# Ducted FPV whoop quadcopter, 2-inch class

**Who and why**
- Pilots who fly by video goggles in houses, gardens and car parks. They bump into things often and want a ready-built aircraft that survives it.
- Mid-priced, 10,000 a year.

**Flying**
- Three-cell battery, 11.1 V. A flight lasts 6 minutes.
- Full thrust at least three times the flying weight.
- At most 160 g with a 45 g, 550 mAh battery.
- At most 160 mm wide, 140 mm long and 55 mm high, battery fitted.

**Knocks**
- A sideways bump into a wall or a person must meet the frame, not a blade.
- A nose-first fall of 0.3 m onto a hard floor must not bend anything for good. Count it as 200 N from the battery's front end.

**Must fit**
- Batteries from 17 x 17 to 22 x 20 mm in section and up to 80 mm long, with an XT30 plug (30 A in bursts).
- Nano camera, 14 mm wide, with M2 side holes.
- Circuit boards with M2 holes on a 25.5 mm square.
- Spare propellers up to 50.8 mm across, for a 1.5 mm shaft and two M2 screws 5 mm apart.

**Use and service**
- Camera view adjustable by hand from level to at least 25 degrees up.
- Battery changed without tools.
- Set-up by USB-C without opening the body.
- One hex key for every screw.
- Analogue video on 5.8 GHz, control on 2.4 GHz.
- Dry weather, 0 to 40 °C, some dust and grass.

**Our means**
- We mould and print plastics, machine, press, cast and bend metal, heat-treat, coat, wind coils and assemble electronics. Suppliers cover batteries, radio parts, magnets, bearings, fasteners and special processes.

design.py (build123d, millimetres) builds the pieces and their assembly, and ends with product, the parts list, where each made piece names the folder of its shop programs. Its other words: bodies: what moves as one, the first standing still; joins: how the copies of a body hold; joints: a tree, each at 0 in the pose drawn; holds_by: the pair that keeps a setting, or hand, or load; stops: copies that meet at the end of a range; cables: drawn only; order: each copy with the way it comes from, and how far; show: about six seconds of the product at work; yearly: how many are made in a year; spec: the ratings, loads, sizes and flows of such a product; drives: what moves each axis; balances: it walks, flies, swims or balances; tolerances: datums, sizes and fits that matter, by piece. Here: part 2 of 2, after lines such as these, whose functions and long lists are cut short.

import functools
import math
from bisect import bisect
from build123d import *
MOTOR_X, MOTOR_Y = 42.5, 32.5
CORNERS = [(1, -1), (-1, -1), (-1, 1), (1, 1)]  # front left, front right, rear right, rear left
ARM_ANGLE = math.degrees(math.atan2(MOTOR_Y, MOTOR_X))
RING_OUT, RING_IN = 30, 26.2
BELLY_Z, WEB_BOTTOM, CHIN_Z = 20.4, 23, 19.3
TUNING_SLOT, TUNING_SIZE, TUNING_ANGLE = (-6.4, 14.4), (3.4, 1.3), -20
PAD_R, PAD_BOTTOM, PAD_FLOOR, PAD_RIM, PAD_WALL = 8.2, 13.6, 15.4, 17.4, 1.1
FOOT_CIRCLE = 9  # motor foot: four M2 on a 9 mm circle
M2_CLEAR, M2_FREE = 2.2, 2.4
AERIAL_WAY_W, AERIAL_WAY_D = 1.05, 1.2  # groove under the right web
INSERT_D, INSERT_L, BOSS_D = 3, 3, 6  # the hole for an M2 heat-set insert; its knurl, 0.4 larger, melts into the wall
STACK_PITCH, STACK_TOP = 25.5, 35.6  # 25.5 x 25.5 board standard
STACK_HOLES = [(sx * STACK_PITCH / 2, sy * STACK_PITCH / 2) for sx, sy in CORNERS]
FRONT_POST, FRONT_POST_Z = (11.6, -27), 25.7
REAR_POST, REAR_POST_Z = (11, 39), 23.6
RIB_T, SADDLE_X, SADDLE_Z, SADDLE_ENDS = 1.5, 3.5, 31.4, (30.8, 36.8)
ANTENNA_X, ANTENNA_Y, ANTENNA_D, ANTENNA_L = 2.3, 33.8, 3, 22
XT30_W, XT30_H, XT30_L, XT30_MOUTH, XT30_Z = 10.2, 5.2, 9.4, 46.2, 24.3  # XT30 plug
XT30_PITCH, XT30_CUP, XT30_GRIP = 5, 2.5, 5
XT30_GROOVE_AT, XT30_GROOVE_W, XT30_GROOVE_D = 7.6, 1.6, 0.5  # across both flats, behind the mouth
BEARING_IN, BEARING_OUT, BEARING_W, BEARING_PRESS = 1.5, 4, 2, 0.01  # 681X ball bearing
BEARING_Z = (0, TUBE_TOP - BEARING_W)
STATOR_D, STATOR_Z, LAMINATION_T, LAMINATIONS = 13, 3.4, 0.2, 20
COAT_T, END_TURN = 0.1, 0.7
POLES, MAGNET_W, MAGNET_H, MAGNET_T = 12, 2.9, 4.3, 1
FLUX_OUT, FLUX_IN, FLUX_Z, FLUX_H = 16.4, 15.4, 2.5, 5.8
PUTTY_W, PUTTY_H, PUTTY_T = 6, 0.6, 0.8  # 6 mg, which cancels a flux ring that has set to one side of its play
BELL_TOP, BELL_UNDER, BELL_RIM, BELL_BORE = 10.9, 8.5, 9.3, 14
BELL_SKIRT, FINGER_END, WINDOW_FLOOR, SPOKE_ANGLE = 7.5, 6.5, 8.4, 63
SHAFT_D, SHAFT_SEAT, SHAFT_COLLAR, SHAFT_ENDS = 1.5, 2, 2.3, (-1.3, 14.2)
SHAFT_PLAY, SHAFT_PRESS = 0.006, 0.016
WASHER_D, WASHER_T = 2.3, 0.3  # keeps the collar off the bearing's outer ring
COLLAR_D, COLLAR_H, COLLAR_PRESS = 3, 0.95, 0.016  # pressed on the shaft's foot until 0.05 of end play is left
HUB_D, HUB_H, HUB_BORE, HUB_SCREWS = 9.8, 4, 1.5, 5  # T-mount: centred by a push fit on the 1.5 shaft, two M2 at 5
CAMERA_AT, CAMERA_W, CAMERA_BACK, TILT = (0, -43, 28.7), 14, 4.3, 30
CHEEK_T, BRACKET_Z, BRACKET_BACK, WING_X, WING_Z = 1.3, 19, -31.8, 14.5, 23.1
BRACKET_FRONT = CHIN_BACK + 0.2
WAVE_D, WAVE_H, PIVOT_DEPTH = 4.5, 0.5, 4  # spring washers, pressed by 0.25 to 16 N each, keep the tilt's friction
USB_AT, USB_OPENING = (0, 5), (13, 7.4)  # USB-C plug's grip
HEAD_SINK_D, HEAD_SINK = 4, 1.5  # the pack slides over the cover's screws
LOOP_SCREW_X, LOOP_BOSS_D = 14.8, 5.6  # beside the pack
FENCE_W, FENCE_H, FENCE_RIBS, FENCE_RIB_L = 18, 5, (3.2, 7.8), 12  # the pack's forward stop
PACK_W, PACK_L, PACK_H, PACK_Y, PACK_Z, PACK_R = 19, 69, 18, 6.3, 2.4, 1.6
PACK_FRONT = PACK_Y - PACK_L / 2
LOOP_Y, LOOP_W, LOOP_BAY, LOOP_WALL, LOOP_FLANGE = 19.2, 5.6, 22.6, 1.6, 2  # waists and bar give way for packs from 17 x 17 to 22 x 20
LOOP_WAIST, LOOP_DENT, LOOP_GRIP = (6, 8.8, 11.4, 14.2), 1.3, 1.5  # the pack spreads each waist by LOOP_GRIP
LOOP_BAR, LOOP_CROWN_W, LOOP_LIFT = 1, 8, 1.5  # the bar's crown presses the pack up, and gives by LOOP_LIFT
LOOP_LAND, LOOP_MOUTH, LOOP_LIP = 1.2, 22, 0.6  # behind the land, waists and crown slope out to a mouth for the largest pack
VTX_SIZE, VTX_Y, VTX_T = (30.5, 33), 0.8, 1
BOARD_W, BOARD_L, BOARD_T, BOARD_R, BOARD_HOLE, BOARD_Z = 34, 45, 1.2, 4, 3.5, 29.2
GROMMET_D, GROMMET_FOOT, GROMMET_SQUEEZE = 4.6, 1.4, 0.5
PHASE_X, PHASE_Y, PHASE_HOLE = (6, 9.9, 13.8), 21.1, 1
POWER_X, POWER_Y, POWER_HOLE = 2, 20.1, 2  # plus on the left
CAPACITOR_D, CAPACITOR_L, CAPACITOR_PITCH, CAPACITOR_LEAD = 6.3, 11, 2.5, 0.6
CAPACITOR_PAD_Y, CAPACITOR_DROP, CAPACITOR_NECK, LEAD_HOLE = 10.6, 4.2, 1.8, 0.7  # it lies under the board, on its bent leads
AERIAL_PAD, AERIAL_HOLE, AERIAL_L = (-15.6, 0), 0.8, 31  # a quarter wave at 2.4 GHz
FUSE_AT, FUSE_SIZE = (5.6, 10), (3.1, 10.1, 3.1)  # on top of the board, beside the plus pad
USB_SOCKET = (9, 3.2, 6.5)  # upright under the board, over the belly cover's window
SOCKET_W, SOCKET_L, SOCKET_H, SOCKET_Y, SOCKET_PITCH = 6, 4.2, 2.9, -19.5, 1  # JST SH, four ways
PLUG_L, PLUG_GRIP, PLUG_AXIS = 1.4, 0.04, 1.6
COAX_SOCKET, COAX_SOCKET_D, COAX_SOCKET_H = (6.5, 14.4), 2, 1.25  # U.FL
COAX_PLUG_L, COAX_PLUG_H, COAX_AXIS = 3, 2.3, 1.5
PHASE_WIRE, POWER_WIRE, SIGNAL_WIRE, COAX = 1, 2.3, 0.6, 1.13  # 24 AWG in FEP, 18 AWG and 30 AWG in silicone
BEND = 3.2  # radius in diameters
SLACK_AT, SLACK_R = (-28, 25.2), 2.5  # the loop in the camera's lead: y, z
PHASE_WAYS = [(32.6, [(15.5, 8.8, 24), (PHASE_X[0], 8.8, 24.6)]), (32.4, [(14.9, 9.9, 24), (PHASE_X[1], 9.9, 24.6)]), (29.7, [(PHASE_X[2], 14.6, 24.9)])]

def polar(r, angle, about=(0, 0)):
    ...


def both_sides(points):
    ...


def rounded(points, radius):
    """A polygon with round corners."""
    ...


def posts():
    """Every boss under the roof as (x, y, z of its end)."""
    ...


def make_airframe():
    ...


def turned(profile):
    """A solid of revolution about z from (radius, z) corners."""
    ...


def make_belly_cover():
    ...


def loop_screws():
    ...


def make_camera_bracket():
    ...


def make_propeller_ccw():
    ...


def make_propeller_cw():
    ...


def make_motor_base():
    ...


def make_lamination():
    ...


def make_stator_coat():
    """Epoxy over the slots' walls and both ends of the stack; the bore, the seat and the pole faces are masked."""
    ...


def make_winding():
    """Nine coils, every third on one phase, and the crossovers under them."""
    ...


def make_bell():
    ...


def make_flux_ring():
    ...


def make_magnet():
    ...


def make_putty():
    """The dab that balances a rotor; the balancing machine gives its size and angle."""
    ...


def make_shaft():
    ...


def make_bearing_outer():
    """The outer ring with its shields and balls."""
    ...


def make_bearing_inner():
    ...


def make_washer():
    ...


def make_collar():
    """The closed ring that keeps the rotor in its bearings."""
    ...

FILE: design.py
def make_screw(head, length):
    """An M2 screw with a "cap" (ISO 4762) or "button" head; both take the 1.5 mm hex key."""
    tip = [(0, -length), (0.76, -length), (1, 0.24 - length)]
    top, key = {"cap": 2, "button": 1.2}[head], 1.5
    with BuildPart() as screw:
        with BuildSketch(Plane.XZ):
            with BuildLine():
                if head == "button":
                    Polyline((1.1, top), (0, top), *tip, (1, 0), (1.75, 0), (1.75, 0.25))
                    RadiusArc((1.75, 0.25), (1.1, top), -1.5)
                else:
                    Polyline(*tip, (1, 0), (1.9, 0), (1.9, 1.8), (1.75, top), (0, top), close=True)
            make_face()
        revolve(axis=Axis.Z)
        with BuildSketch(Plane.XY.offset(top)):
            RegularPolygon(key / 2, 6, major_radius=False)
        extrude(amount=-1.1 if head == "cap" else -0.8, mode=Mode.SUBTRACT)
    return screw.part


def make_wave_washer():
    """The room that the bowed washer takes when pressed"""
    return turned([(M2_CLEAR / 2, 0), (WAVE_D / 2, 0), (WAVE_D / 2, WAVE_H), (M2_CLEAR / 2, WAVE_H)])


def make_insert():
    return turned([(1, 0), (INSERT_D / 2, 0), (INSERT_D / 2, -INSERT_L), (1, -INSERT_L)])


def make_camera():
    """Lens and lens holder, looking along -y from the pivot."""
    with BuildPart() as camera:
        lens = [(0, -2.7), (10, -2.7), (10, -0.4), (8.2, 0), (6, 1.1), (4.8, 2.6), (4.7, 5.4), (5.1, 5.4), (5.1, 7), (4.1, 7), (4.1, 8.4), (4.9, 8.8), (4.9, 10.2), (5.6, 10.4), (5.6, 13.9), (5.3, 14.2), (4.3, 14.2), (4.2, 14), (2.2, 14.3), (0, 14.4)]
        add(turned(lens), rotation=(90, 0, 0))
        Box(CAMERA_W - 0.3, 40, CAMERA_W, mode=Mode.INTERSECT)
        with BuildSketch(Plane.XZ.offset(5.4)):
            with PolarLocations(5.2, 24):
                Rectangle(0.8, 0.45)
        extrude(amount=1.6, mode=Mode.SUBTRACT)
        Cylinder(2.1, CAMERA_W, rotation=(0, 90, 0))
        with Locations([Location((side * CAMERA_W / 2, 0, 0), (0, side * 90, 0)) for side in (1, -1)]):
            Hole(1, PIVOT_DEPTH)
    return camera.part


def make_camera_board():
    with BuildPart() as board:
        with Locations((0, CAMERA_BACK, 0)):
            Box(CAMERA_W - 0.3, CAMERA_BACK - 2.7, CAMERA_W, align=(Align.CENTER, Align.MAX, Align.CENTER))
        with Locations((0, CAMERA_BACK, -2.4)):
            Box(7, 1, 6, align=(Align.CENTER, Align.MIN, Align.CENTER))
    return board.part


def make_socket():
    """JST SH socket: it stands on z = 0 and opens toward -y."""
    with BuildPart() as socket:
        Box(SOCKET_W, SOCKET_L, SOCKET_H, align=(Align.CENTER, Align.CENTER, Align.MIN))
        with Locations((0, -SOCKET_L / 2, 0.7)):
            Box(SOCKET_W - 1, 3, SOCKET_H - 1.1, align=(Align.CENTER, Align.MIN, Align.MIN), mode=Mode.SUBTRACT)
        with Locations([(x, -0.8, SOCKET_H) for x in (-1.4, 1.4)]):
            Box(1, 1.4, 1, mode=Mode.SUBTRACT)
    return socket.part


def make_plug():
    """JST SH plug, as it sits in its socket."""
    with BuildPart() as plug:
        with Locations((0, -SOCKET_L / 2, 0.7)):
            Box(SOCKET_W - 1 + PLUG_GRIP, 3, SOCKET_H - 1.1, align=(Align.CENTER, Align.MIN, Align.MIN))
        with Locations((0, -SOCKET_L / 2, 0.3)):
            Box(SOCKET_W - 0.2, PLUG_L, SOCKET_H - 0.3, align=(Align.CENTER, Align.MAX, Align.MIN))
    return plug.part


@functools.cache
def make_flight_controller():
    with BuildPart() as board:
        with BuildSketch():
            RectangleRounded(BOARD_W, BOARD_L, BOARD_R)
            with Locations(STACK_HOLES):
                Circle(BOARD_HOLE / 2, mode=Mode.SUBTRACT)
            with Locations([(sx * x, sy * PHASE_Y) for sx, sy in CORNERS for x in PHASE_X]):
                Circle(PHASE_HOLE / 2, mode=Mode.SUBTRACT)
            with Locations(both_sides([(POWER_X, POWER_Y)])):
                Circle(POWER_HOLE / 2, mode=Mode.SUBTRACT)
            with Locations(both_sides([(CAPACITOR_PITCH / 2, CAPACITOR_PAD_Y)])):
                Circle(LEAD_HOLE / 2, mode=Mode.SUBTRACT)
            with Locations(AERIAL_PAD):
                Circle(AERIAL_HOLE / 2, mode=Mode.SUBTRACT)
        extrude(amount=BOARD_T)
    return board.part


def make_video_transmitter():
    with BuildPart() as module:
        with BuildSketch():
            with Locations((0, VTX_Y)):
                RectangleRounded(*VTX_SIZE, 2.5)
            with Locations(STACK_HOLES):
                Circle(M2_CLEAR / 2, mode=Mode.SUBTRACT)
        extrude(amount=VTX_T)
        with Locations((0, 0, VTX_T)):
            Box(18, 17, 1.8, align=(Align.CENTER, Align.CENTER, Align.MIN))  # shield can
        with Locations((*TUNING_SLOT, VTX_T)):
            Box(3.6, 2.8, 1.2, align=(Align.CENTER, Align.CENTER, Align.MIN))  # channel button
            Cylinder(0.7, 1.9, align=(Align.CENTER, Align.CENTER, Align.MIN))
        with Locations((*COAX_SOCKET, VTX_T)):
            Cylinder(COAX_SOCKET_D / 2, COAX_SOCKET_H, align=(Align.CENTER, Align.CENTER, Align.MIN))  # U.FL socket
    return module.part


def make_grommet():
    top = STACK_TOP - VTX_T - BOARD_Z
    return turned([(1, -GROMMET_FOOT), (GROMMET_D / 2, -GROMMET_FOOT), (GROMMET_D / 2, 0), (BOARD_HOLE / 2, 0), (BOARD_HOLE / 2, BOARD_T), (GROMMET_D / 2, BOARD_T), (GROMMET_D / 2, top - 1), (BOARD_HOLE / 2, top), (1, top)])


def make_capacitor():
    """It lies along y; its leads rise through the board, whose underside is z = 0."""
    with BuildPart() as capacitor:
        with Locations((0, CAPACITOR_NECK + CAPACITOR_L / 2, -CAPACITOR_DROP)):
            Cylinder(CAPACITOR_D / 2, CAPACITOR_L, rotation=(90, 0, 0))
        fillet(capacitor.edges().filter_by(GeomType.CIRCLE), 0.5)
        for x in (CAPACITOR_PITCH / 2, -CAPACITOR_PITCH / 2):
            with BuildLine():
                FilletPolyline((x, 0, BOARD_T + 0.5), (x, 0, -CAPACITOR_DROP), (x, CAPACITOR_NECK, -CAPACITOR_DROP), radius=0.8)
            with BuildSketch(Plane((x, 0, BOARD_T + 0.5))):
                Circle(CAPACITOR_LEAD / 2)
            sweep()
    return capacitor.part


def make_fuse():
    with BuildPart() as fuse:
        Box(*FUSE_SIZE, align=(Align.CENTER, Align.CENTER, Align.MIN))
    return fuse.part


def make_usb_socket():
    """Upright USB-C socket: it stands on z = 0 and opens upward, round its tongue."""
    width, depth, height = USB_SOCKET
    with BuildPart() as socket:
        with BuildSketch():
            SlotOverall(width, depth)
        extrude(amount=height)
        with BuildSketch(Plane.XY.offset(height)):
            SlotOverall(width - 0.6, depth - 0.6)
            Rectangle(6.7, 0.7, mode=Mode.SUBTRACT)
        extrude(amount=-5.5, mode=Mode.SUBTRACT)
    return socket.part


def make_antenna():
    with BuildPart() as antenna:
        Cylinder(ANTENNA_D / 2, ANTENNA_L, rotation=(0, 90, 0))
        fillet(antenna.edges().filter_by(GeomType.CIRCLE).sort_by(Axis.X)[-1], 1.2)
    return antenna.part


def make_coax_plug():
    """U.FL plug, as it sits on its socket; the pigtail leaves toward +y."""
    with BuildPart() as plug:
        with Locations((0, 0, COAX_PLUG_H)):
            Cylinder(1.4, COAX_PLUG_H - 0.35, align=(Align.CENTER, Align.CENTER, Align.MAX))
        with Locations((0, 0, COAX_AXIS)):
            Box(1.5, COAX_PLUG_L, 1.5, align=(Align.CENTER, Align.MIN, Align.CENTER))
        Cylinder((COAX_SOCKET_D - PLUG_GRIP) / 2, COAX_SOCKET_H, align=(Align.CENTER, Align.CENTER, Align.MIN), mode=Mode.SUBTRACT)
    return plug.part


def xt30_section(inset=0):
    """Square at the plus pole and bevelled at the minus pole, so that it goes in one way."""
    w, h = XT30_W / 2 - inset, XT30_H / 2 - inset
    return [(w, -h), (w, h), (1.3 - w, h), (-w, h - 1.3), (-w, 1.3 - h), (1.3 - w, -h)]


def make_xt30_male():
    """The aircraft's half, with its mouth at y = 0."""
    with BuildPart() as male:
        with BuildSketch(Plane.XZ):
            Polygon(*xt30_section(), align=None)
        extrude(amount=XT30_L)
        with BuildSketch(Plane.XZ):
            Polygon(*xt30_section(0.7), align=None)
        extrude(amount=5.5, mode=Mode.SUBTRACT)
        with Locations([(0, -XT30_GROOVE_AT, side * XT30_H / 2) for side in (1, -1)]):
            Box(XT30_W, XT30_GROOVE_W, 2 * XT30_GROOVE_D, mode=Mode.SUBTRACT)
        with BuildSketch(Plane.XZ.offset(1)):
            with GridLocations(XT30_PITCH, 0, 2, 1):
                Circle(1)
        extrude(amount=XT30_L + XT30_CUP - 1)
    return male.part


def make_xt30_female():
    with BuildPart() as female:
        with BuildSketch(Plane.XZ):
            Polygon(*xt30_section(), align=None)
        extrude(amount=-XT30_GRIP)
        with BuildSketch(Plane.XZ):
            Polygon(*xt30_section(0.7), align=None)
            with GridLocations(XT30_PITCH, 0, 2, 1):
                Circle(1, mode=Mode.SUBTRACT)
        extrude(amount=5.4)
    return female.part


def make_battery():
    with BuildPart() as pack:
        Box(PACK_W, PACK_L, PACK_H, align=(Align.CENTER, Align.CENTER, Align.MIN))
        fillet(pack.edges().filter_by(Axis.Z), PACK_R)
        fillet(pack.edges().filter_by(Plane.XY), 0.6)
    return pack.part


@functools.cache
def make_battery_loop():
    """A stirrup whose waists and bar grip the pack."""
    wide, narrow, crown, top = LOOP_BAY / 2, PACK_W / 2 - LOOP_GRIP, PACK_Z + LOOP_LIFT, BELLY_Z + 2
    outer = wide + LOOP_WALL
    inside = [(LOOP_CROWN_W / 2, crown), (wide - 2.5, LOOP_BAR), (wide, LOOP_BAR), *zip((wide, narrow, narrow, wide), LOOP_WAIST), (wide, top)]
    outside = [(outer, 0), *zip((outer, outer - LOOP_DENT, outer - LOOP_DENT, outer), LOOP_WAIST), (outer, top - 1)]
    with BuildPart() as loop:
        with BuildSketch(Plane.XZ):
            add(rounded([*outside, *((-x, z) for x, z in outside[::-1])], 0.5))
            add(rounded([*inside, *((-x, z) for x, z in inside[::-1])], 0.8), mode=Mode.SUBTRACT)
        extrude(amount=LOOP_W / 2, both=True)
        for y, half_width, sill in ((LOOP_LAND - LOOP_W / 2, narrow, crown), (LOOP_W / 2, LOOP_MOUTH / 2, LOOP_LIP)):  # the lead-in
            with BuildSketch(Plane.XZ.offset(-y)):
                with Locations((0, sill)):
                    RectangleRounded(2 * half_width, top - sill, 0.8, align=(Align.CENTER, Align.MIN))
        loft(mode=Mode.SUBTRACT)
        split(bisect_by=Plane.XY.offset(BELLY_Z), keep=Keep.BOTTOM)
        with BuildSketch(Plane.XY.offset(BELLY_Z)):  # flanges
            SlotCenterToCenter(2 * LOOP_SCREW_X, LOOP_W)
            Rectangle(LOOP_BAY, LOOP_W, mode=Mode.SUBTRACT)
            with GridLocations(2 * LOOP_SCREW_X, 0, 2, 1):
                Circle(M2_CLEAR / 2, mode=Mode.SUBTRACT)
        extrude(amount=-LOOP_FLANGE)
    return loop.part


# Where the copies stand
STATORS = [Location((sx * MOTOR_X, sy * MOTOR_Y, PAD_FLOOR), math.degrees(math.atan2(-sy * MOTOR_Y, -sx * MOTOR_X))) for sx, sy in CORNERS]
ROTOR_ANGLES = [-2, -2, 181, 181]
ROTORS = [Location((sx * MOTOR_X, sy * MOTOR_Y, PAD_FLOOR), angle) for (sx, sy), angle in zip(CORNERS, ROTOR_ANGLES)]
CAMERA = Location(CAMERA_AT)
DOWN = Rot(180, 0, 0)
SOCKETS = [Pos(0, SOCKET_Y, BOARD_Z) * Rot(0, 180, 0), Pos(0, SOCKET_Y, BOARD_Z + BOARD_T), Pos(0, VTX_Y - VTX_SIZE[1] / 2 + SOCKET_L / 2, STACK_TOP),
           CAMERA * Pos(0.7, CAMERA_BACK + SOCKET_L / 2, 2.9) * Rot(0, 0, 180)]
POST_SCREWS = both_sides([FRONT_POST, REAR_POST])

if __name__ == "__main__":
    base, lamination, winding, bell, flux_ring, magnet, shaft = make_motor_base(), make_lamination(), make_winding(), make_bell(), make_flux_ring(), make_magnet(), make_shaft()
    outer, inner, washer, collar, insert, grommet = make_bearing_outer(), make_bearing_inner(), make_washer(), make_collar(), make_insert(), make_grommet()
    motor_screw, stack_screw, button_screw, camera_screw = make_screw("cap", 4), make_screw("cap", 10), make_screw("button", 6), make_screw("button", 5)
    socket, plug, loop, coat, putty, wave_washer = make_socket(), make_plug(), make_battery_loop(), make_stator_coat(), make_putty(), make_wave_washer()
    assembly = Compound(children=[
        Location() * make_airframe(),  # Airframe-1
        Location() * make_belly_cover(),  # Belly cover-1
        Location() * make_camera_bracket(),  # Camera bracket-1
        *[m * base for m in STATORS],  # Motor base
        *[m * Pos(0, 0, STATOR_Z + k * LAMINATION_T) * lamination for m in STATORS for k in range(LAMINATIONS)],  # Stator lamination
        *[m * Pos(0, 0, STATOR_Z) * coat for m in STATORS],  # Stator coat
        *[m * Pos(0, 0, STATOR_Z) * winding for m in STATORS],  # Stator winding
        *[m * Pos(0, 0, z) * outer for m in STATORS for z in BEARING_Z],  # Bearing outer ring
        *[m * Pos(0, 0, z) * inner for m in ROTORS for z in BEARING_Z],  # Bearing inner ring
        *[m * bell for m in ROTORS],  # Rotor bell
        *[m * Pos(0, 0, FLUX_Z) * flux_ring for m in ROTORS],  # Flux ring
        *[m * Pos(0, 0, BELL_SKIRT - MAGNET_H) * Rot(0, 0, k * 360 / POLES) * magnet for m in ROTORS for k in range(POLES)],  # Magnet
        *[m * Pos(0, 0, BELL_SKIRT - MAGNET_H - PUTTY_H) * putty for m in ROTORS],  # Balance putty
        *[m * shaft for m in ROTORS],  # Motor shaft
        *[m * Pos(0, 0, BEARING_Z[0] - WASHER_T) * washer for m in ROTORS],  # Shaft washer
        *[m * Pos(0, 0, SHAFT_ENDS[0]) * collar for m in ROTORS],  # Shaft collar
        *[m * Pos(*polar(FOOT_CIRCLE / 2, 45 + 90 * k), PAD_BOTTOM - PAD_FLOOR) * DOWN * motor_screw for m in STATORS for k in range(4)],  # Motor screw
        *[m * Pos(0, 0, BELL_TOP) * make_propeller_ccw() for m in ROTORS[::2]],  # Propeller CCW
        *[m * Pos(0, 0, BELL_TOP) * make_propeller_cw() for m in ROTORS[1::2]],  # Propeller CW
        *[m * Pos(0, side * HUB_SCREWS / 2, BELL_TOP + HUB_H) * button_screw for m in ROTORS for side in (1, -1)],  # Propeller screw
        CAMERA * make_camera(),  # Camera-1
        CAMERA * make_camera_board(),  # Camera board-1
        *[CAMERA * Pos(side * (CAMERA_W / 2 + CHEEK_T), 0, 0) * Rot(0, side * 90, 0) * wave_washer for side in (1, -1)],  # Camera washer
        *[CAMERA * Pos(side * (CAMERA_W / 2 + CHEEK_T + WAVE_H), 0, 0) * Rot(0, side * 90, 0) * camera_screw for side in (1, -1)],  # Camera screw
        Pos(0, 0, BOARD_Z) * make_flight_controller(),  # Flight controller-1
        Pos(0, 0, STACK_TOP - VTX_T) * make_video_transmitter(),  # Video transmitter-1
        *[place * socket for place in SOCKETS],  # Signal socket
        *[place * plug for place in SOCKETS],  # Signal plug
        *[Pos(x, y, BOARD_Z) * grommet for x, y in STACK_HOLES],  # Grommet
        *[Pos(x, y, BOARD_Z - GROMMET_FOOT + GROMMET_SQUEEZE) * DOWN * stack_screw for x, y in STACK_HOLES],  # Stack screw
        *[Pos(*post) * DOWN * insert for post in posts()],  # Insert
        *[Pos(x, y, BELLY_Z + 1 + INSERT_L) * insert for x, y in loop_screws()],  # Insert
        *[Pos(x, y, BELLY_Z + HEAD_SINK) * DOWN * button_screw for x, y in POST_SCREWS],  # Cover screw
        *[Pos(x, y, BELLY_Z - LOOP_FLANGE) * DOWN * button_screw for x, y in loop_screws()],  # Loop screw
        Pos(0, CAPACITOR_PAD_Y, BOARD_Z) * make_capacitor(),  # Capacitor-1
        Pos(*FUSE_AT, BOARD_Z + BOARD_T) * make_fuse(),  # Fuse-1
        Pos(*USB_AT, BOARD_Z) * DOWN * make_usb_socket(),  # USB socket-1
        Pos(*COAX_SOCKET, STACK_TOP) * make_coax_plug(),  # Antenna plug-1
        Pos(ANTENNA_X, ANTENNA_Y, SADDLE_Z) * make_antenna(),  # Video antenna-1
        Pos(0, XT30_MOUTH, XT30_Z) * make_xt30_male(),  # Power inlet-1
        Pos(0, XT30_MOUTH, XT30_Z) * make_xt30_female(),  # Battery plug-1
        *[Pos(0, y, 0) * loop for y in (-LOOP_Y, LOOP_Y)],  # Battery loop
        Pos(0, PACK_Y, PACK_Z) * make_battery(),  # Battery-1
    ])

MINT, SMOKE = "#86e3c8 plastic", "#4a4a4a plastic"
YEARLY = 10000
DRY_GRAMS, PACK_GRAMS = 97, 45
ROTOR_NAMES = ["front left", "front right", "rear right", "rear left"]


def copies(name, count, motor=0):
    return [f"{name}-{motor * count + k + 1}" for k in range(count)]


def thread(male, start, end):
    return {"male": male, "d": 2, "pitch": 0.4, "from": list(start), "to": list(end)}


def propeller(motor):
    return f"Propeller {'CW' if motor % 2 else 'CCW'}-{motor // 2 + 1}"


def rotor_body(m):
    parts = (("Rotor bell", 1), ("Flux ring", 1), ("Magnet", POLES), ("Balance putty", 1), ("Motor shaft", 1), ("Bearing inner ring", 2), ("Shaft washer", 1), ("Shaft collar", 1), ("Propeller screw", 2))
    return [copy for name, count in parts for copy in copies(name, count, m)] + [propeller(m)]


def motor_joins(m):
    n, stack = m + 1, copies("Stator lamination", LAMINATIONS, m)
    return [*([ring, f"Motor base-{n}", "press"] for ring in copies("Bearing outer ring", 2, m)),
            *([lower, upper, "glue"] for lower, upper in zip(stack, stack[1:])),  # by the strip's self-bonding varnish
            [stack[0], f"Motor base-{n}", "glue"],  # the whole stack's bore is bonded to the tube
            [f"Stator coat-{n}", stack[-1], "glue"],  # fused on the whole stack
            [f"Stator winding-{n}", f"Stator coat-{n}", "tie"],  # wound round the coated teeth, and varnished
            [f"Motor shaft-{n}", f"Rotor bell-{n}", "press"],
            [f"Shaft collar-{n}", f"Motor shaft-{n}", "press"],
            [f"Flux ring-{n}", f"Rotor bell-{n}", "glue"],
            *([magnet, f"Flux ring-{n}", "glue"] for magnet in copies("Magnet", POLES, m)),
            [f"Balance putty-{n}", f"Flux ring-{n}", "glue"]]


def put(names, way=None, travel=None, **more):
    return {"put": [names] if isinstance(names, str) else names, **({"from": list(way), "travel": travel} if way else {}), **more}


ABOVE, BELOW, AHEAD, BEHIND = (0, 0, 1), (0, 0, -1), (0, -1, 0), (0, 1, 0)


def motor_steps(m):
    n = m + 1
    outer, inner = copies("Bearing outer ring", 2, m), copies("Bearing inner ring", 2, m)
    first, *sheets = copies("Stator lamination", LAMINATIONS, m)
    return [{"group": f"rotor {n}", "steps": [put(f"Rotor bell-{n}"), put(f"Motor shaft-{n}", BELOW, 10), put(f"Flux ring-{n}", BELOW, 10), put(copies("Magnet", POLES, m), BELOW, 10),
                                              put(f"Balance putty-{n}", in_place="poured")]},  # each rotor is spun on a balancing machine and trimmed to ISO 21940 G6.3, 5 mg mm
            # The sheets are stacked in line in the blanking die, and leave it as one bonded core
            {"group": f"stator {n}", "steps": [put(first), *(put(sheet, ABOVE, 2) for sheet in sheets), put(f"Stator coat-{n}", in_place="poured"), put(f"Stator winding-{n}", in_place="wound")]},
            {"group": f"motor {n}", "steps": [
                put(f"Motor base-{n}"), put([outer[0], inner[0]], BELOW, 5), put([outer[1], inner[1]], ABOVE, 5), put(f"@stator {n}", ABOVE, 8),
                put(f"@rotor {n}", ABOVE, 12), put(f"Shaft washer-{n}", BELOW, 4), put(f"Shaft collar-{n}", BELOW, 4)]},
            put(f"@motor {n}", ABOVE, 30), put(copies("Motor screw", 4, m), BELOW, 10)]


def station(body, at, way):
    return [body, [round(v, 3) for v in at], [round(v, 3) for v in Vector(way).normalized()]]


def lead(d, colour, corners):
    """A wire along straights, with a bend at each corner."""
    points = [Vector(corner) for corner in corners]
    stations = [(points[0], points[1] - points[0])]
    for a, b, c in zip(points, points[1:], points[2:]):
        before, after = (b - a).normalized(), (c - b).normalized()
        half = math.radians(before.get_angle(after)) / 2
        cut, rise = BEND * d * math.tan(half), BEND * d * (1 / math.cos(half) - 1)
        stations += [(b - before * cut, before), (b + (after - before).normalized() * rise, before + after), (b + after * cut, after)]
    stations.append((points[-1], points[-1] - points[-2]))
    apart = [now for now, then in zip(stations, stations[1:]) if (then[0] - now[0]).length > d / 2]
    return {"d": d, "finish": f"{colour} rubber", "through": [station("frame", *s) for s in (*apart, stations[-1])]}


def phase_leads():
    """From each winding down through its pad, up the channel under the arm, round the stack screw and into the board from below."""
    leads = []
    for sx, sy in CORNERS:
        for k, (pad_x, (reach, corners)) in enumerate(zip(PHASE_X, PHASE_WAYS)):
            def on_arm(r, z):
                x, y = polar(1 - k, ARM_ANGLE - 90, polar(-r, ARM_ANGLE, (MOTOR_X, MOTOR_Y)))
                return sx * x, sy * y, z

            in_bay = [*corners, (pad_x, PHASE_Y, 25.8), (pad_x, PHASE_Y, BOARD_Z + BOARD_T)]
            leads.append(lead(PHASE_WIRE, "black", [on_arm(5.2, PAD_FLOOR + STATOR_Z - END_TURN + 0.2), on_arm(5.2, 14.15), on_arm(9.5, 14.15), on_arm(14, 17.45), on_arm(27, 23.6), on_arm(reach, 23.6),
                                                    *((sx * x, sy * y, z) for x, y, z in in_bay)]))
    return leads


def power_leads():
    """Battery to plug, and inlet to the pads on top of the board."""
    leads, flat, cup = [], BOARD_Z + BOARD_T + POWER_WIRE / 2 + 0.05, XT30_MOUTH - XT30_L - XT30_CUP
    turn = XT30_MOUTH + XT30_GRIP + BEND * POWER_WIRE
    aside, drop = polar(2 * BEND * POWER_WIRE, -114)  # the leads leave the pack at its right corner
    for side, colour in ((1, "red"), (-1, "black")):
        x, pad = side * XT30_PITCH / 2, side * POWER_X
        leads.append(lead(POWER_WIRE, colour, [(x + aside, PACK_Y + PACK_L / 2, XT30_Z + drop), (x + aside, turn, XT30_Z + drop), (x, turn, XT30_Z), (x, XT30_MOUTH + XT30_GRIP, XT30_Z)]))
        leads.append(lead(POWER_WIRE, colour, [(x, cup, XT30_Z), (x, cup - 4.25, XT30_Z), (pad, BOARD_L / 2 + 3.2, flat), (pad, POWER_Y, flat)]))
    return leads


def signal_leads():
    """Four wires from the board to the camera, with slack for its tilt, and four to the video transmitter."""
    leads = []
    for k, colour in enumerate(("red", "black", "yellow", "white")):
        x = (k - 1.5) * SOCKET_PITCH
        below, above, transmitter, camera = ((place * Pos(x, -SOCKET_L / 2 - PLUG_L, PLUG_AXIS)).position for place in SOCKETS)
        leads.append({"d": SIGNAL_WIRE, "finish": f"{colour} rubber", "through": [
            station("camera", camera, BEHIND), *(station("frame", (below.X, *polar(SLACK_R, a, SLACK_AT)), (0, *polar(1, a + 90))) for a in (180, 270, 360)), station("frame", below, BEHIND)]})
        turn = above.Y - 2.4
        leads.append(lead(SIGNAL_WIRE, colour, [above, (x, turn, above.Z), (x, turn, transmitter.Z), transmitter]))
    return leads


def aerial_leads():
    """The video antenna's pigtail, long enough to lower the stack; and the receiver's quarter-wave wire, which leaves the bay and lies in the right web's groove under a dab of silicone."""
    (x, y), end, axis, groove = COAX_SOCKET, ANTENNA_X - ANTENNA_L / 2, STACK_TOP + COAX_AXIS, WEB_BOTTOM + AERIAL_WAY_D / 2
    tip = AERIAL_PAD[0] - (AERIAL_L - (BOARD_Z - groove) + (2 - math.pi / 2) * BEND * PHASE_WIRE)
    return [lead(COAX, "black", [(x, y + COAX_PLUG_L, axis), (x, y + COAX_PLUG_L + 1, axis), (x, 24.5, 35), (end - 4.3, 25.3, 33), (end - 4.3, ANTENNA_Y, SADDLE_Z), (end, ANTENNA_Y, SADDLE_Z)]),
            lead(PHASE_WIRE, "black", [(*AERIAL_PAD, BOARD_Z), (*AERIAL_PAD, groove), (tip, AERIAL_PAD[1], groove)])]


product = {
    "name": "FPV whoop quadcopter",
    "yearly": YEARLY,
    "pieces": {
        "Airframe": {"folder": "airframe", "material": "PC", "finish": MINT},
        "Belly cover": {"folder": "belly_cover", "material": "PC", "finish": MINT},
        "Camera bracket": {"folder": "camera_bracket", "material": "PC", "finish": MINT},
        "Propeller CCW": {"folder": "propeller_ccw", "material": "PA6", "finish": SMOKE},
        "Propeller CW": {"folder": "propeller_cw", "material": "PA6", "finish": SMOKE},
        "Battery loop": {"folder": "battery_loop", "material": "TPU", "finish": "#2a2a2a plastic"},
        "Motor base": {"folder": "motor_base", "material": "aluminium 6061-T6", "finish": "#202020 anodised aluminium"},
        "Stator lamination": {"folder": "stator_lamination", "material": "electrical steel M270-35A", "finish": "steel"},
        "Rotor bell": {"folder": "rotor_bell", "material": "aluminium 6061-T6", "finish": "#d42a28 anodised aluminium"},
        "Flux ring": {"folder": "flux_ring", "material": "mild steel S235", "finish": "black paint"},
        "Motor shaft": {"folder": "motor_shaft", "material": "stainless steel 420", "finish": "stainless steel"},
        "Shaft collar": {"folder": "shaft_collar", "material": "stainless steel 420", "finish": "stainless steel"},
        "Flight controller": {"folder": "flight_controller", "material": "FR4", "finish": "black plastic"},
        "Stator coat": {"bought": "epoxy resin powder, class H, fused 0.1 mm thick", "material": "epoxy", "finish": "#1f6fb5 plastic", "grams": 0.06},
        "Balance putty": {"bought": "two-part epoxy resin putty for balancing", "material": "epoxy", "finish": "#1f6fb5 plastic", "grams": 0.006},
        "Stator winding": {"bought": "enamelled copper wire 0.3 mm, class H, three phases in delta for 6000 KV", "material": "copper", "finish": "copper", "grams": 0.9},
        "Magnet": {"bought": "neodymium arc magnet N52H 4.3 x 2.9 x 1", "material": "neodymium", "finish": "nickel", "grams": 0.09},
        "Bearing outer ring": {"bought": "ball bearing 681XZZ 1.5 x 4 x 2", "material": "steel", "finish": "steel", "grams": 0.1},
        "Bearing inner ring": {"bought": "ball bearing 681XZZ 1.5 x 4 x 2", "material": "steel", "finish": "steel", "grams": 0.04},
        "Shaft washer": {"bought": "brass shim washer 1.5 x 2.3 x 0.3", "material": "brass", "finish": "brass", "grams": 0.006},
        "Motor screw": {"bought": "ISO4762 M2x4 with nylon locking patch", "finish": "blackened steel"},
        "Stack screw": {"bought": "ISO4762 M2x10 with nylon locking patch", "finish": "blackened steel"},

        **dict.fromkeys(("Propeller screw", "Cover screw", "Loop screw"), {"bought": "button head screw M2 x 6, 1.5 mm hex socket, with nylon locking patch", "material": "steel", "finish": "blackened steel", "grams": 0.18,
                                                                           "threads": [thread(True, (0, 0, 0), (0, 0, -6))]}),
        "Camera screw": {"bought": "button head screw M2 x 5, 1.5 mm hex socket, with nylon locking patch", "material": "steel", "finish": "blackened steel", "grams": 0.16, "threads": [thread(True, (0, 0, 0), (0, 0, -5))]},
        "Camera washer": {"bought": "light wave spring washer 2.2 x 4.5 x 0.15, one wave, free height 0.75, 65 N/mm", "material": "spring steel", "finish": "blackened steel", "grams": 0.014},
        "Insert": {"bought": "INSERT M2x3"},
        "Camera": {"bought": "nano FPV camera 14 mm, 5 V 0.5 W", "material": "plastic", "finish": "#262626 plastic", "grams": 2.4, "threads": [thread(False, (side * CAMERA_W / 2, 0, 0), (side * (CAMERA_W / 2 - PIVOT_DEPTH), 0, 0)) for side in (1, -1)]},
        "Camera board": {"bought": "nano FPV camera 14 mm, 5 V 0.5 W", "material": "FR4", "finish": "#d9d27a plastic", "grams": 0.8},
        "Video transmitter": {"bought": "5.8 GHz analogue video transmitter module, 5 V 2 W, 25.5 mm holes", "material": "FR4", "finish": "#1c1c1c plastic", "grams": 4},
        "Video antenna": {"bought": "5.8 GHz sleeve dipole antenna with U.FL pigtail", "material": "plastic", "finish": "black plastic", "grams": 0.6},
        "Antenna plug": {"bought": "U.FL plug for 1.13 mm coax", "material": "brass", "finish": "gold", "grams": 0.04},
        "Signal socket": {"bought": "JST SH socket, 4 ways", "material": "PA6", "finish": "white plastic", "grams": 0.1},
        "Signal plug": {"bought": "JST SH plug, 4 ways", "material": "PA6", "finish": "white plastic", "grams": 0.05},
        "Grommet": {"bought": "silicone damping grommet M2 x 6.8", "material": "silicone", "finish": "yellow rubber", "grams": 0.1},
        "Capacitor": {"bought": "electrolytic capacitor 220 uF 25 V, low ESR", "material": "aluminium", "finish": "black plastic", "grams": 0.6},
        "Fuse": {"bought": "surface-mount fuse 40 A, 10.1 x 3.1 x 3.1, to break at least 300 A at 16 V DC", "material": "plastic", "finish": "white plastic", "grams": 0.3},
        "USB socket": {"bought": "upright USB-C socket, 6.5 high", "material": "steel", "finish": "steel", "grams": 0.4},
        "Power inlet": {"bought": "XT30U-M connector, 30 A", "material": "PA6", "finish": "yellow plastic", "grams": 0.8},
        "Battery plug": {"bought": "XT30U-F connector, 30 A", "material": "PA6", "finish": "yellow plastic", "grams": 0.9},
        "Battery": {"bought": "LiPo battery 3S 11.1 V 0.55 Ah 90C", "material": "plastic", "finish": "#333333 plastic", "grams": PACK_GRAMS},
    },
    "bodies": {"frame": ["Airframe-1"], **{f"{name} rotor": rotor_body(m) for m, name in enumerate(ROTOR_NAMES)},
               "camera": ["Camera-1", "Camera board-1", *copies("Camera screw", 2), *copies("Camera washer", 2), "Signal socket-4", "Signal plug-4"]},
    "joins": [*(join for m in range(4) for join in motor_joins(m)),
              *([f"Insert-{k}", "Airframe-1" if k <= 8 else "Belly cover-1", "press"] for k in range(1, 13)),  # knurled, and melted in with heat
              *([f"Signal socket-{k + 1}", board, "solder"] for k, board in enumerate(("Flight controller-1", "Flight controller-1", "Video transmitter-1", "Camera board-1"))),
              *([f"Signal plug-{k}", f"Signal socket-{k}", "press"] for k in range(1, 5)),  # held by its ribs and contacts, and pulled out by hand
              ["Capacitor-1", "Flight controller-1", "solder"],  # a bead of silicone steadies the can
              ["Fuse-1", "Flight controller-1", "solder"],
              ["USB socket-1", "Flight controller-1", "solder"],
              ["Antenna plug-1", "Video transmitter-1", "press"],
              ["Video antenna-1", "Airframe-1", "glue"],  # neutral silicone, which peels off
              ["Battery plug-1", "Power inlet-1", "press"],  # held by its sprung pins, and pulled out by hand
              *(["Battery-1", f"Battery loop-{k}", "clamp"] for k in (1, 2))],  # drawn as moulded: the pack bends walls and bar outward, and about 18 N (40 g) slides it out
    "joints": [*({"name": name, "type": "hinge", "on": "frame", "moves": f"{name} rotor", "at": [sx * MOTOR_X, sy * MOTOR_Y, PAD_FLOOR], "axis": [0, 0, 1]} for name, (sx, sy) in zip(ROTOR_NAMES, CORNERS)),
               {"name": "camera tilt", "type": "hinge", "on": "frame", "moves": "camera", "at": list(CAMERA_AT), "axis": [-1, 0, 0], "range": [0, TILT], "holds_by": ["Camera washer-1", "Camera bracket-1"]}],  # about 3.5 N on the lens sets it, with no tool
    "stops": [{"joint": "camera tilt", "at": angle, "between": ["Camera board-1", "Camera bracket-1"]} for angle in (0, TILT)],
    "drives": [{"joint": name, "by": [f"Stator winding-{m + 1}", f"Flux ring-{m + 1}"], "rated": 0.006, "peak": 0.015, "speed": 48000 * 6, "brake": False} for m, name in enumerate(ROTOR_NAMES)],
    "balances": True,
    # Rails: battery 11.1 V, 30 A in bursts, through the XT30 pair, 18 AWG leads and the board's shunts; a flight's mean is 5 A.
    # 5 V, 2 A from the board's first converter, of which 0.9 A are used; 3.3 V, 1 A from its second, which USB feeds too, of which 0.45 A are used.
    # Each motor: three 24 AWG leads and a bridge of its own, 7 A at full throttle and 9.4 A at peak torque; the back EMF gives the rotor's angle, and the bridge brakes.
    # The processor reads the shunts, counts the charge used, and takes throttle off to hold the pack's current to 30 A.
    # Camera (5 V, 0.1 A) and video transmitter (5 V, 0.4 A): a four-wire lead each. Gyro and receiver are on the board; the radio's switch or a lost link stops the bridges.
    # A 40 A fuse between the plus pad and the rest of the board blows only on a short. The board measures the pack and warns the pilot, and pulling the plug isolates it.
    # A heat sensor beside the bridges makes the processor take off throttle from 100 °C.
    # The pack is charged off the aircraft; its balance lead is left off
    "cables": [*phase_leads(), *power_leads(), *signal_leads(), *aerial_leads()],
    "order": [put("Airframe-1"), put(copies("Insert", 8), BELOW, 25),
              *(step for m in range(4) for step in motor_steps(m)),
              {"group": "transmitter", "steps": [put("Video transmitter-1"), put("Signal socket-3", ABOVE, 6), put("Antenna plug-1", ABOVE, 6)]},
              # The capacitor, the inlet's leads and the control aerial are soldered on the bench
              {"group": "stack", "steps": [put("Flight controller-1"), put("Signal socket-1", BELOW, 6), put("Signal socket-2", ABOVE, 6), put("Capacitor-1", BELOW, 8), put("USB socket-1", BELOW, 8), put("Fuse-1", ABOVE, 8),
                                           put(copies("Grommet", 4), ABOVE, 8), put("@transmitter", ABOVE, 8), put(["Signal plug-2", "Signal plug-3"], AHEAD, 6)]},
              # The motors' leads are soldered while the stack lies outside the bay, which they reach before they are laid in their open channels; the processor's set-up gives each motor its direction
              put(["@stack", "Video antenna-1", "Power inlet-1"], BELOW, 30), put(copies("Stack screw", 4), BELOW, 25),
              {"group": "camera", "steps": [put(["Camera-1", "Camera board-1"]), put("Signal socket-4", BEHIND, 8), put("Signal plug-4", BEHIND, 6)]},
              {"group": "nose", "steps": [put("Camera bracket-1"), put("@camera", ABOVE, 20), *(put(f"Camera {name}-{k}", (side, 0, 0), 8) for name in ("washer", "screw") for k, side in ((1, 1), (2, -1)))]},
              # The nose swings in over the chin bar, and comes out again with the stack in place
              put("@nose", turn={"at": [0, BRACKET_FRONT, BRACKET_Z], "axis": [-1, 0, 0], "angle": 20}, path=[[0, 10, -5], [0, 0, -25]]), put("Signal plug-1", path=[[0, -4, 0], [0, 0, -15]]),
              {"group": "belly", "steps": [put("Belly cover-1"), put(copies("Insert", 4, 2), ABOVE, 8), put(copies("Battery loop", 2), BELOW, 8), put(copies("Loop screw", 4), BELOW, 28)]},
              put("@belly", BELOW, 20), put(copies("Cover screw", 4), BELOW, 25),
              put([propeller(m) for m in range(4)], ABOVE, 15), put(copies("Propeller screw", 8), ABOVE, 12),
              put("Battery-1", BEHIND, 80), put("Battery plug-1", BEHIND, 12)],
    "tolerances": {"Motor base": {"features": [{"at": [0, 0, z + BEARING_W / 2], "size": "JS6"} for z in BEARING_Z]},
                   "Rotor bell": {"features": [{"at": [0, 0, BELL_UNDER + 1], "size": "H5"}]},
                   "Motor shaft": {"features": [{"at": [(SHAFT_SEAT + SHAFT_PRESS) / 2, 0, BELL_UNDER + 1], "size": "h5"},
                                                {"at": [(SHAFT_D - SHAFT_PLAY) / 2, 0, SHAFT_ENDS[0] + COLLAR_H / 2], "size": "h5"}]},
                   "Shaft collar": {"features": [{"at": [0, 0, COLLAR_H / 2], "size": "H6"}]}},
    "show": [{"move": {"camera tilt": 25}, "seconds": 1},
             {"move": {name: 2160 * (-1) ** m for m, name in enumerate(ROTOR_NAMES)}, "seconds": 4, "steady": True},
             {"move": {"camera tilt": 0}, "seconds": 1}],
    "spec": {"grams": DRY_GRAMS + PACK_GRAMS, "size": [2 * (MOTOR_X + RING_OUT), 2 * (MOTOR_Y + RING_OUT), None], "volts": 11.1, "run_hours": 0.1,
             "loads": [{"on": "Belly cover-1", "newtons": 200, "way": list(AHEAD), "at": [0, PACK_FRONT - 0.1, BELLY_Z - FENCE_H / 2]}]},  # the pack on its stop, in a nose-first fall of 0.3 m
}
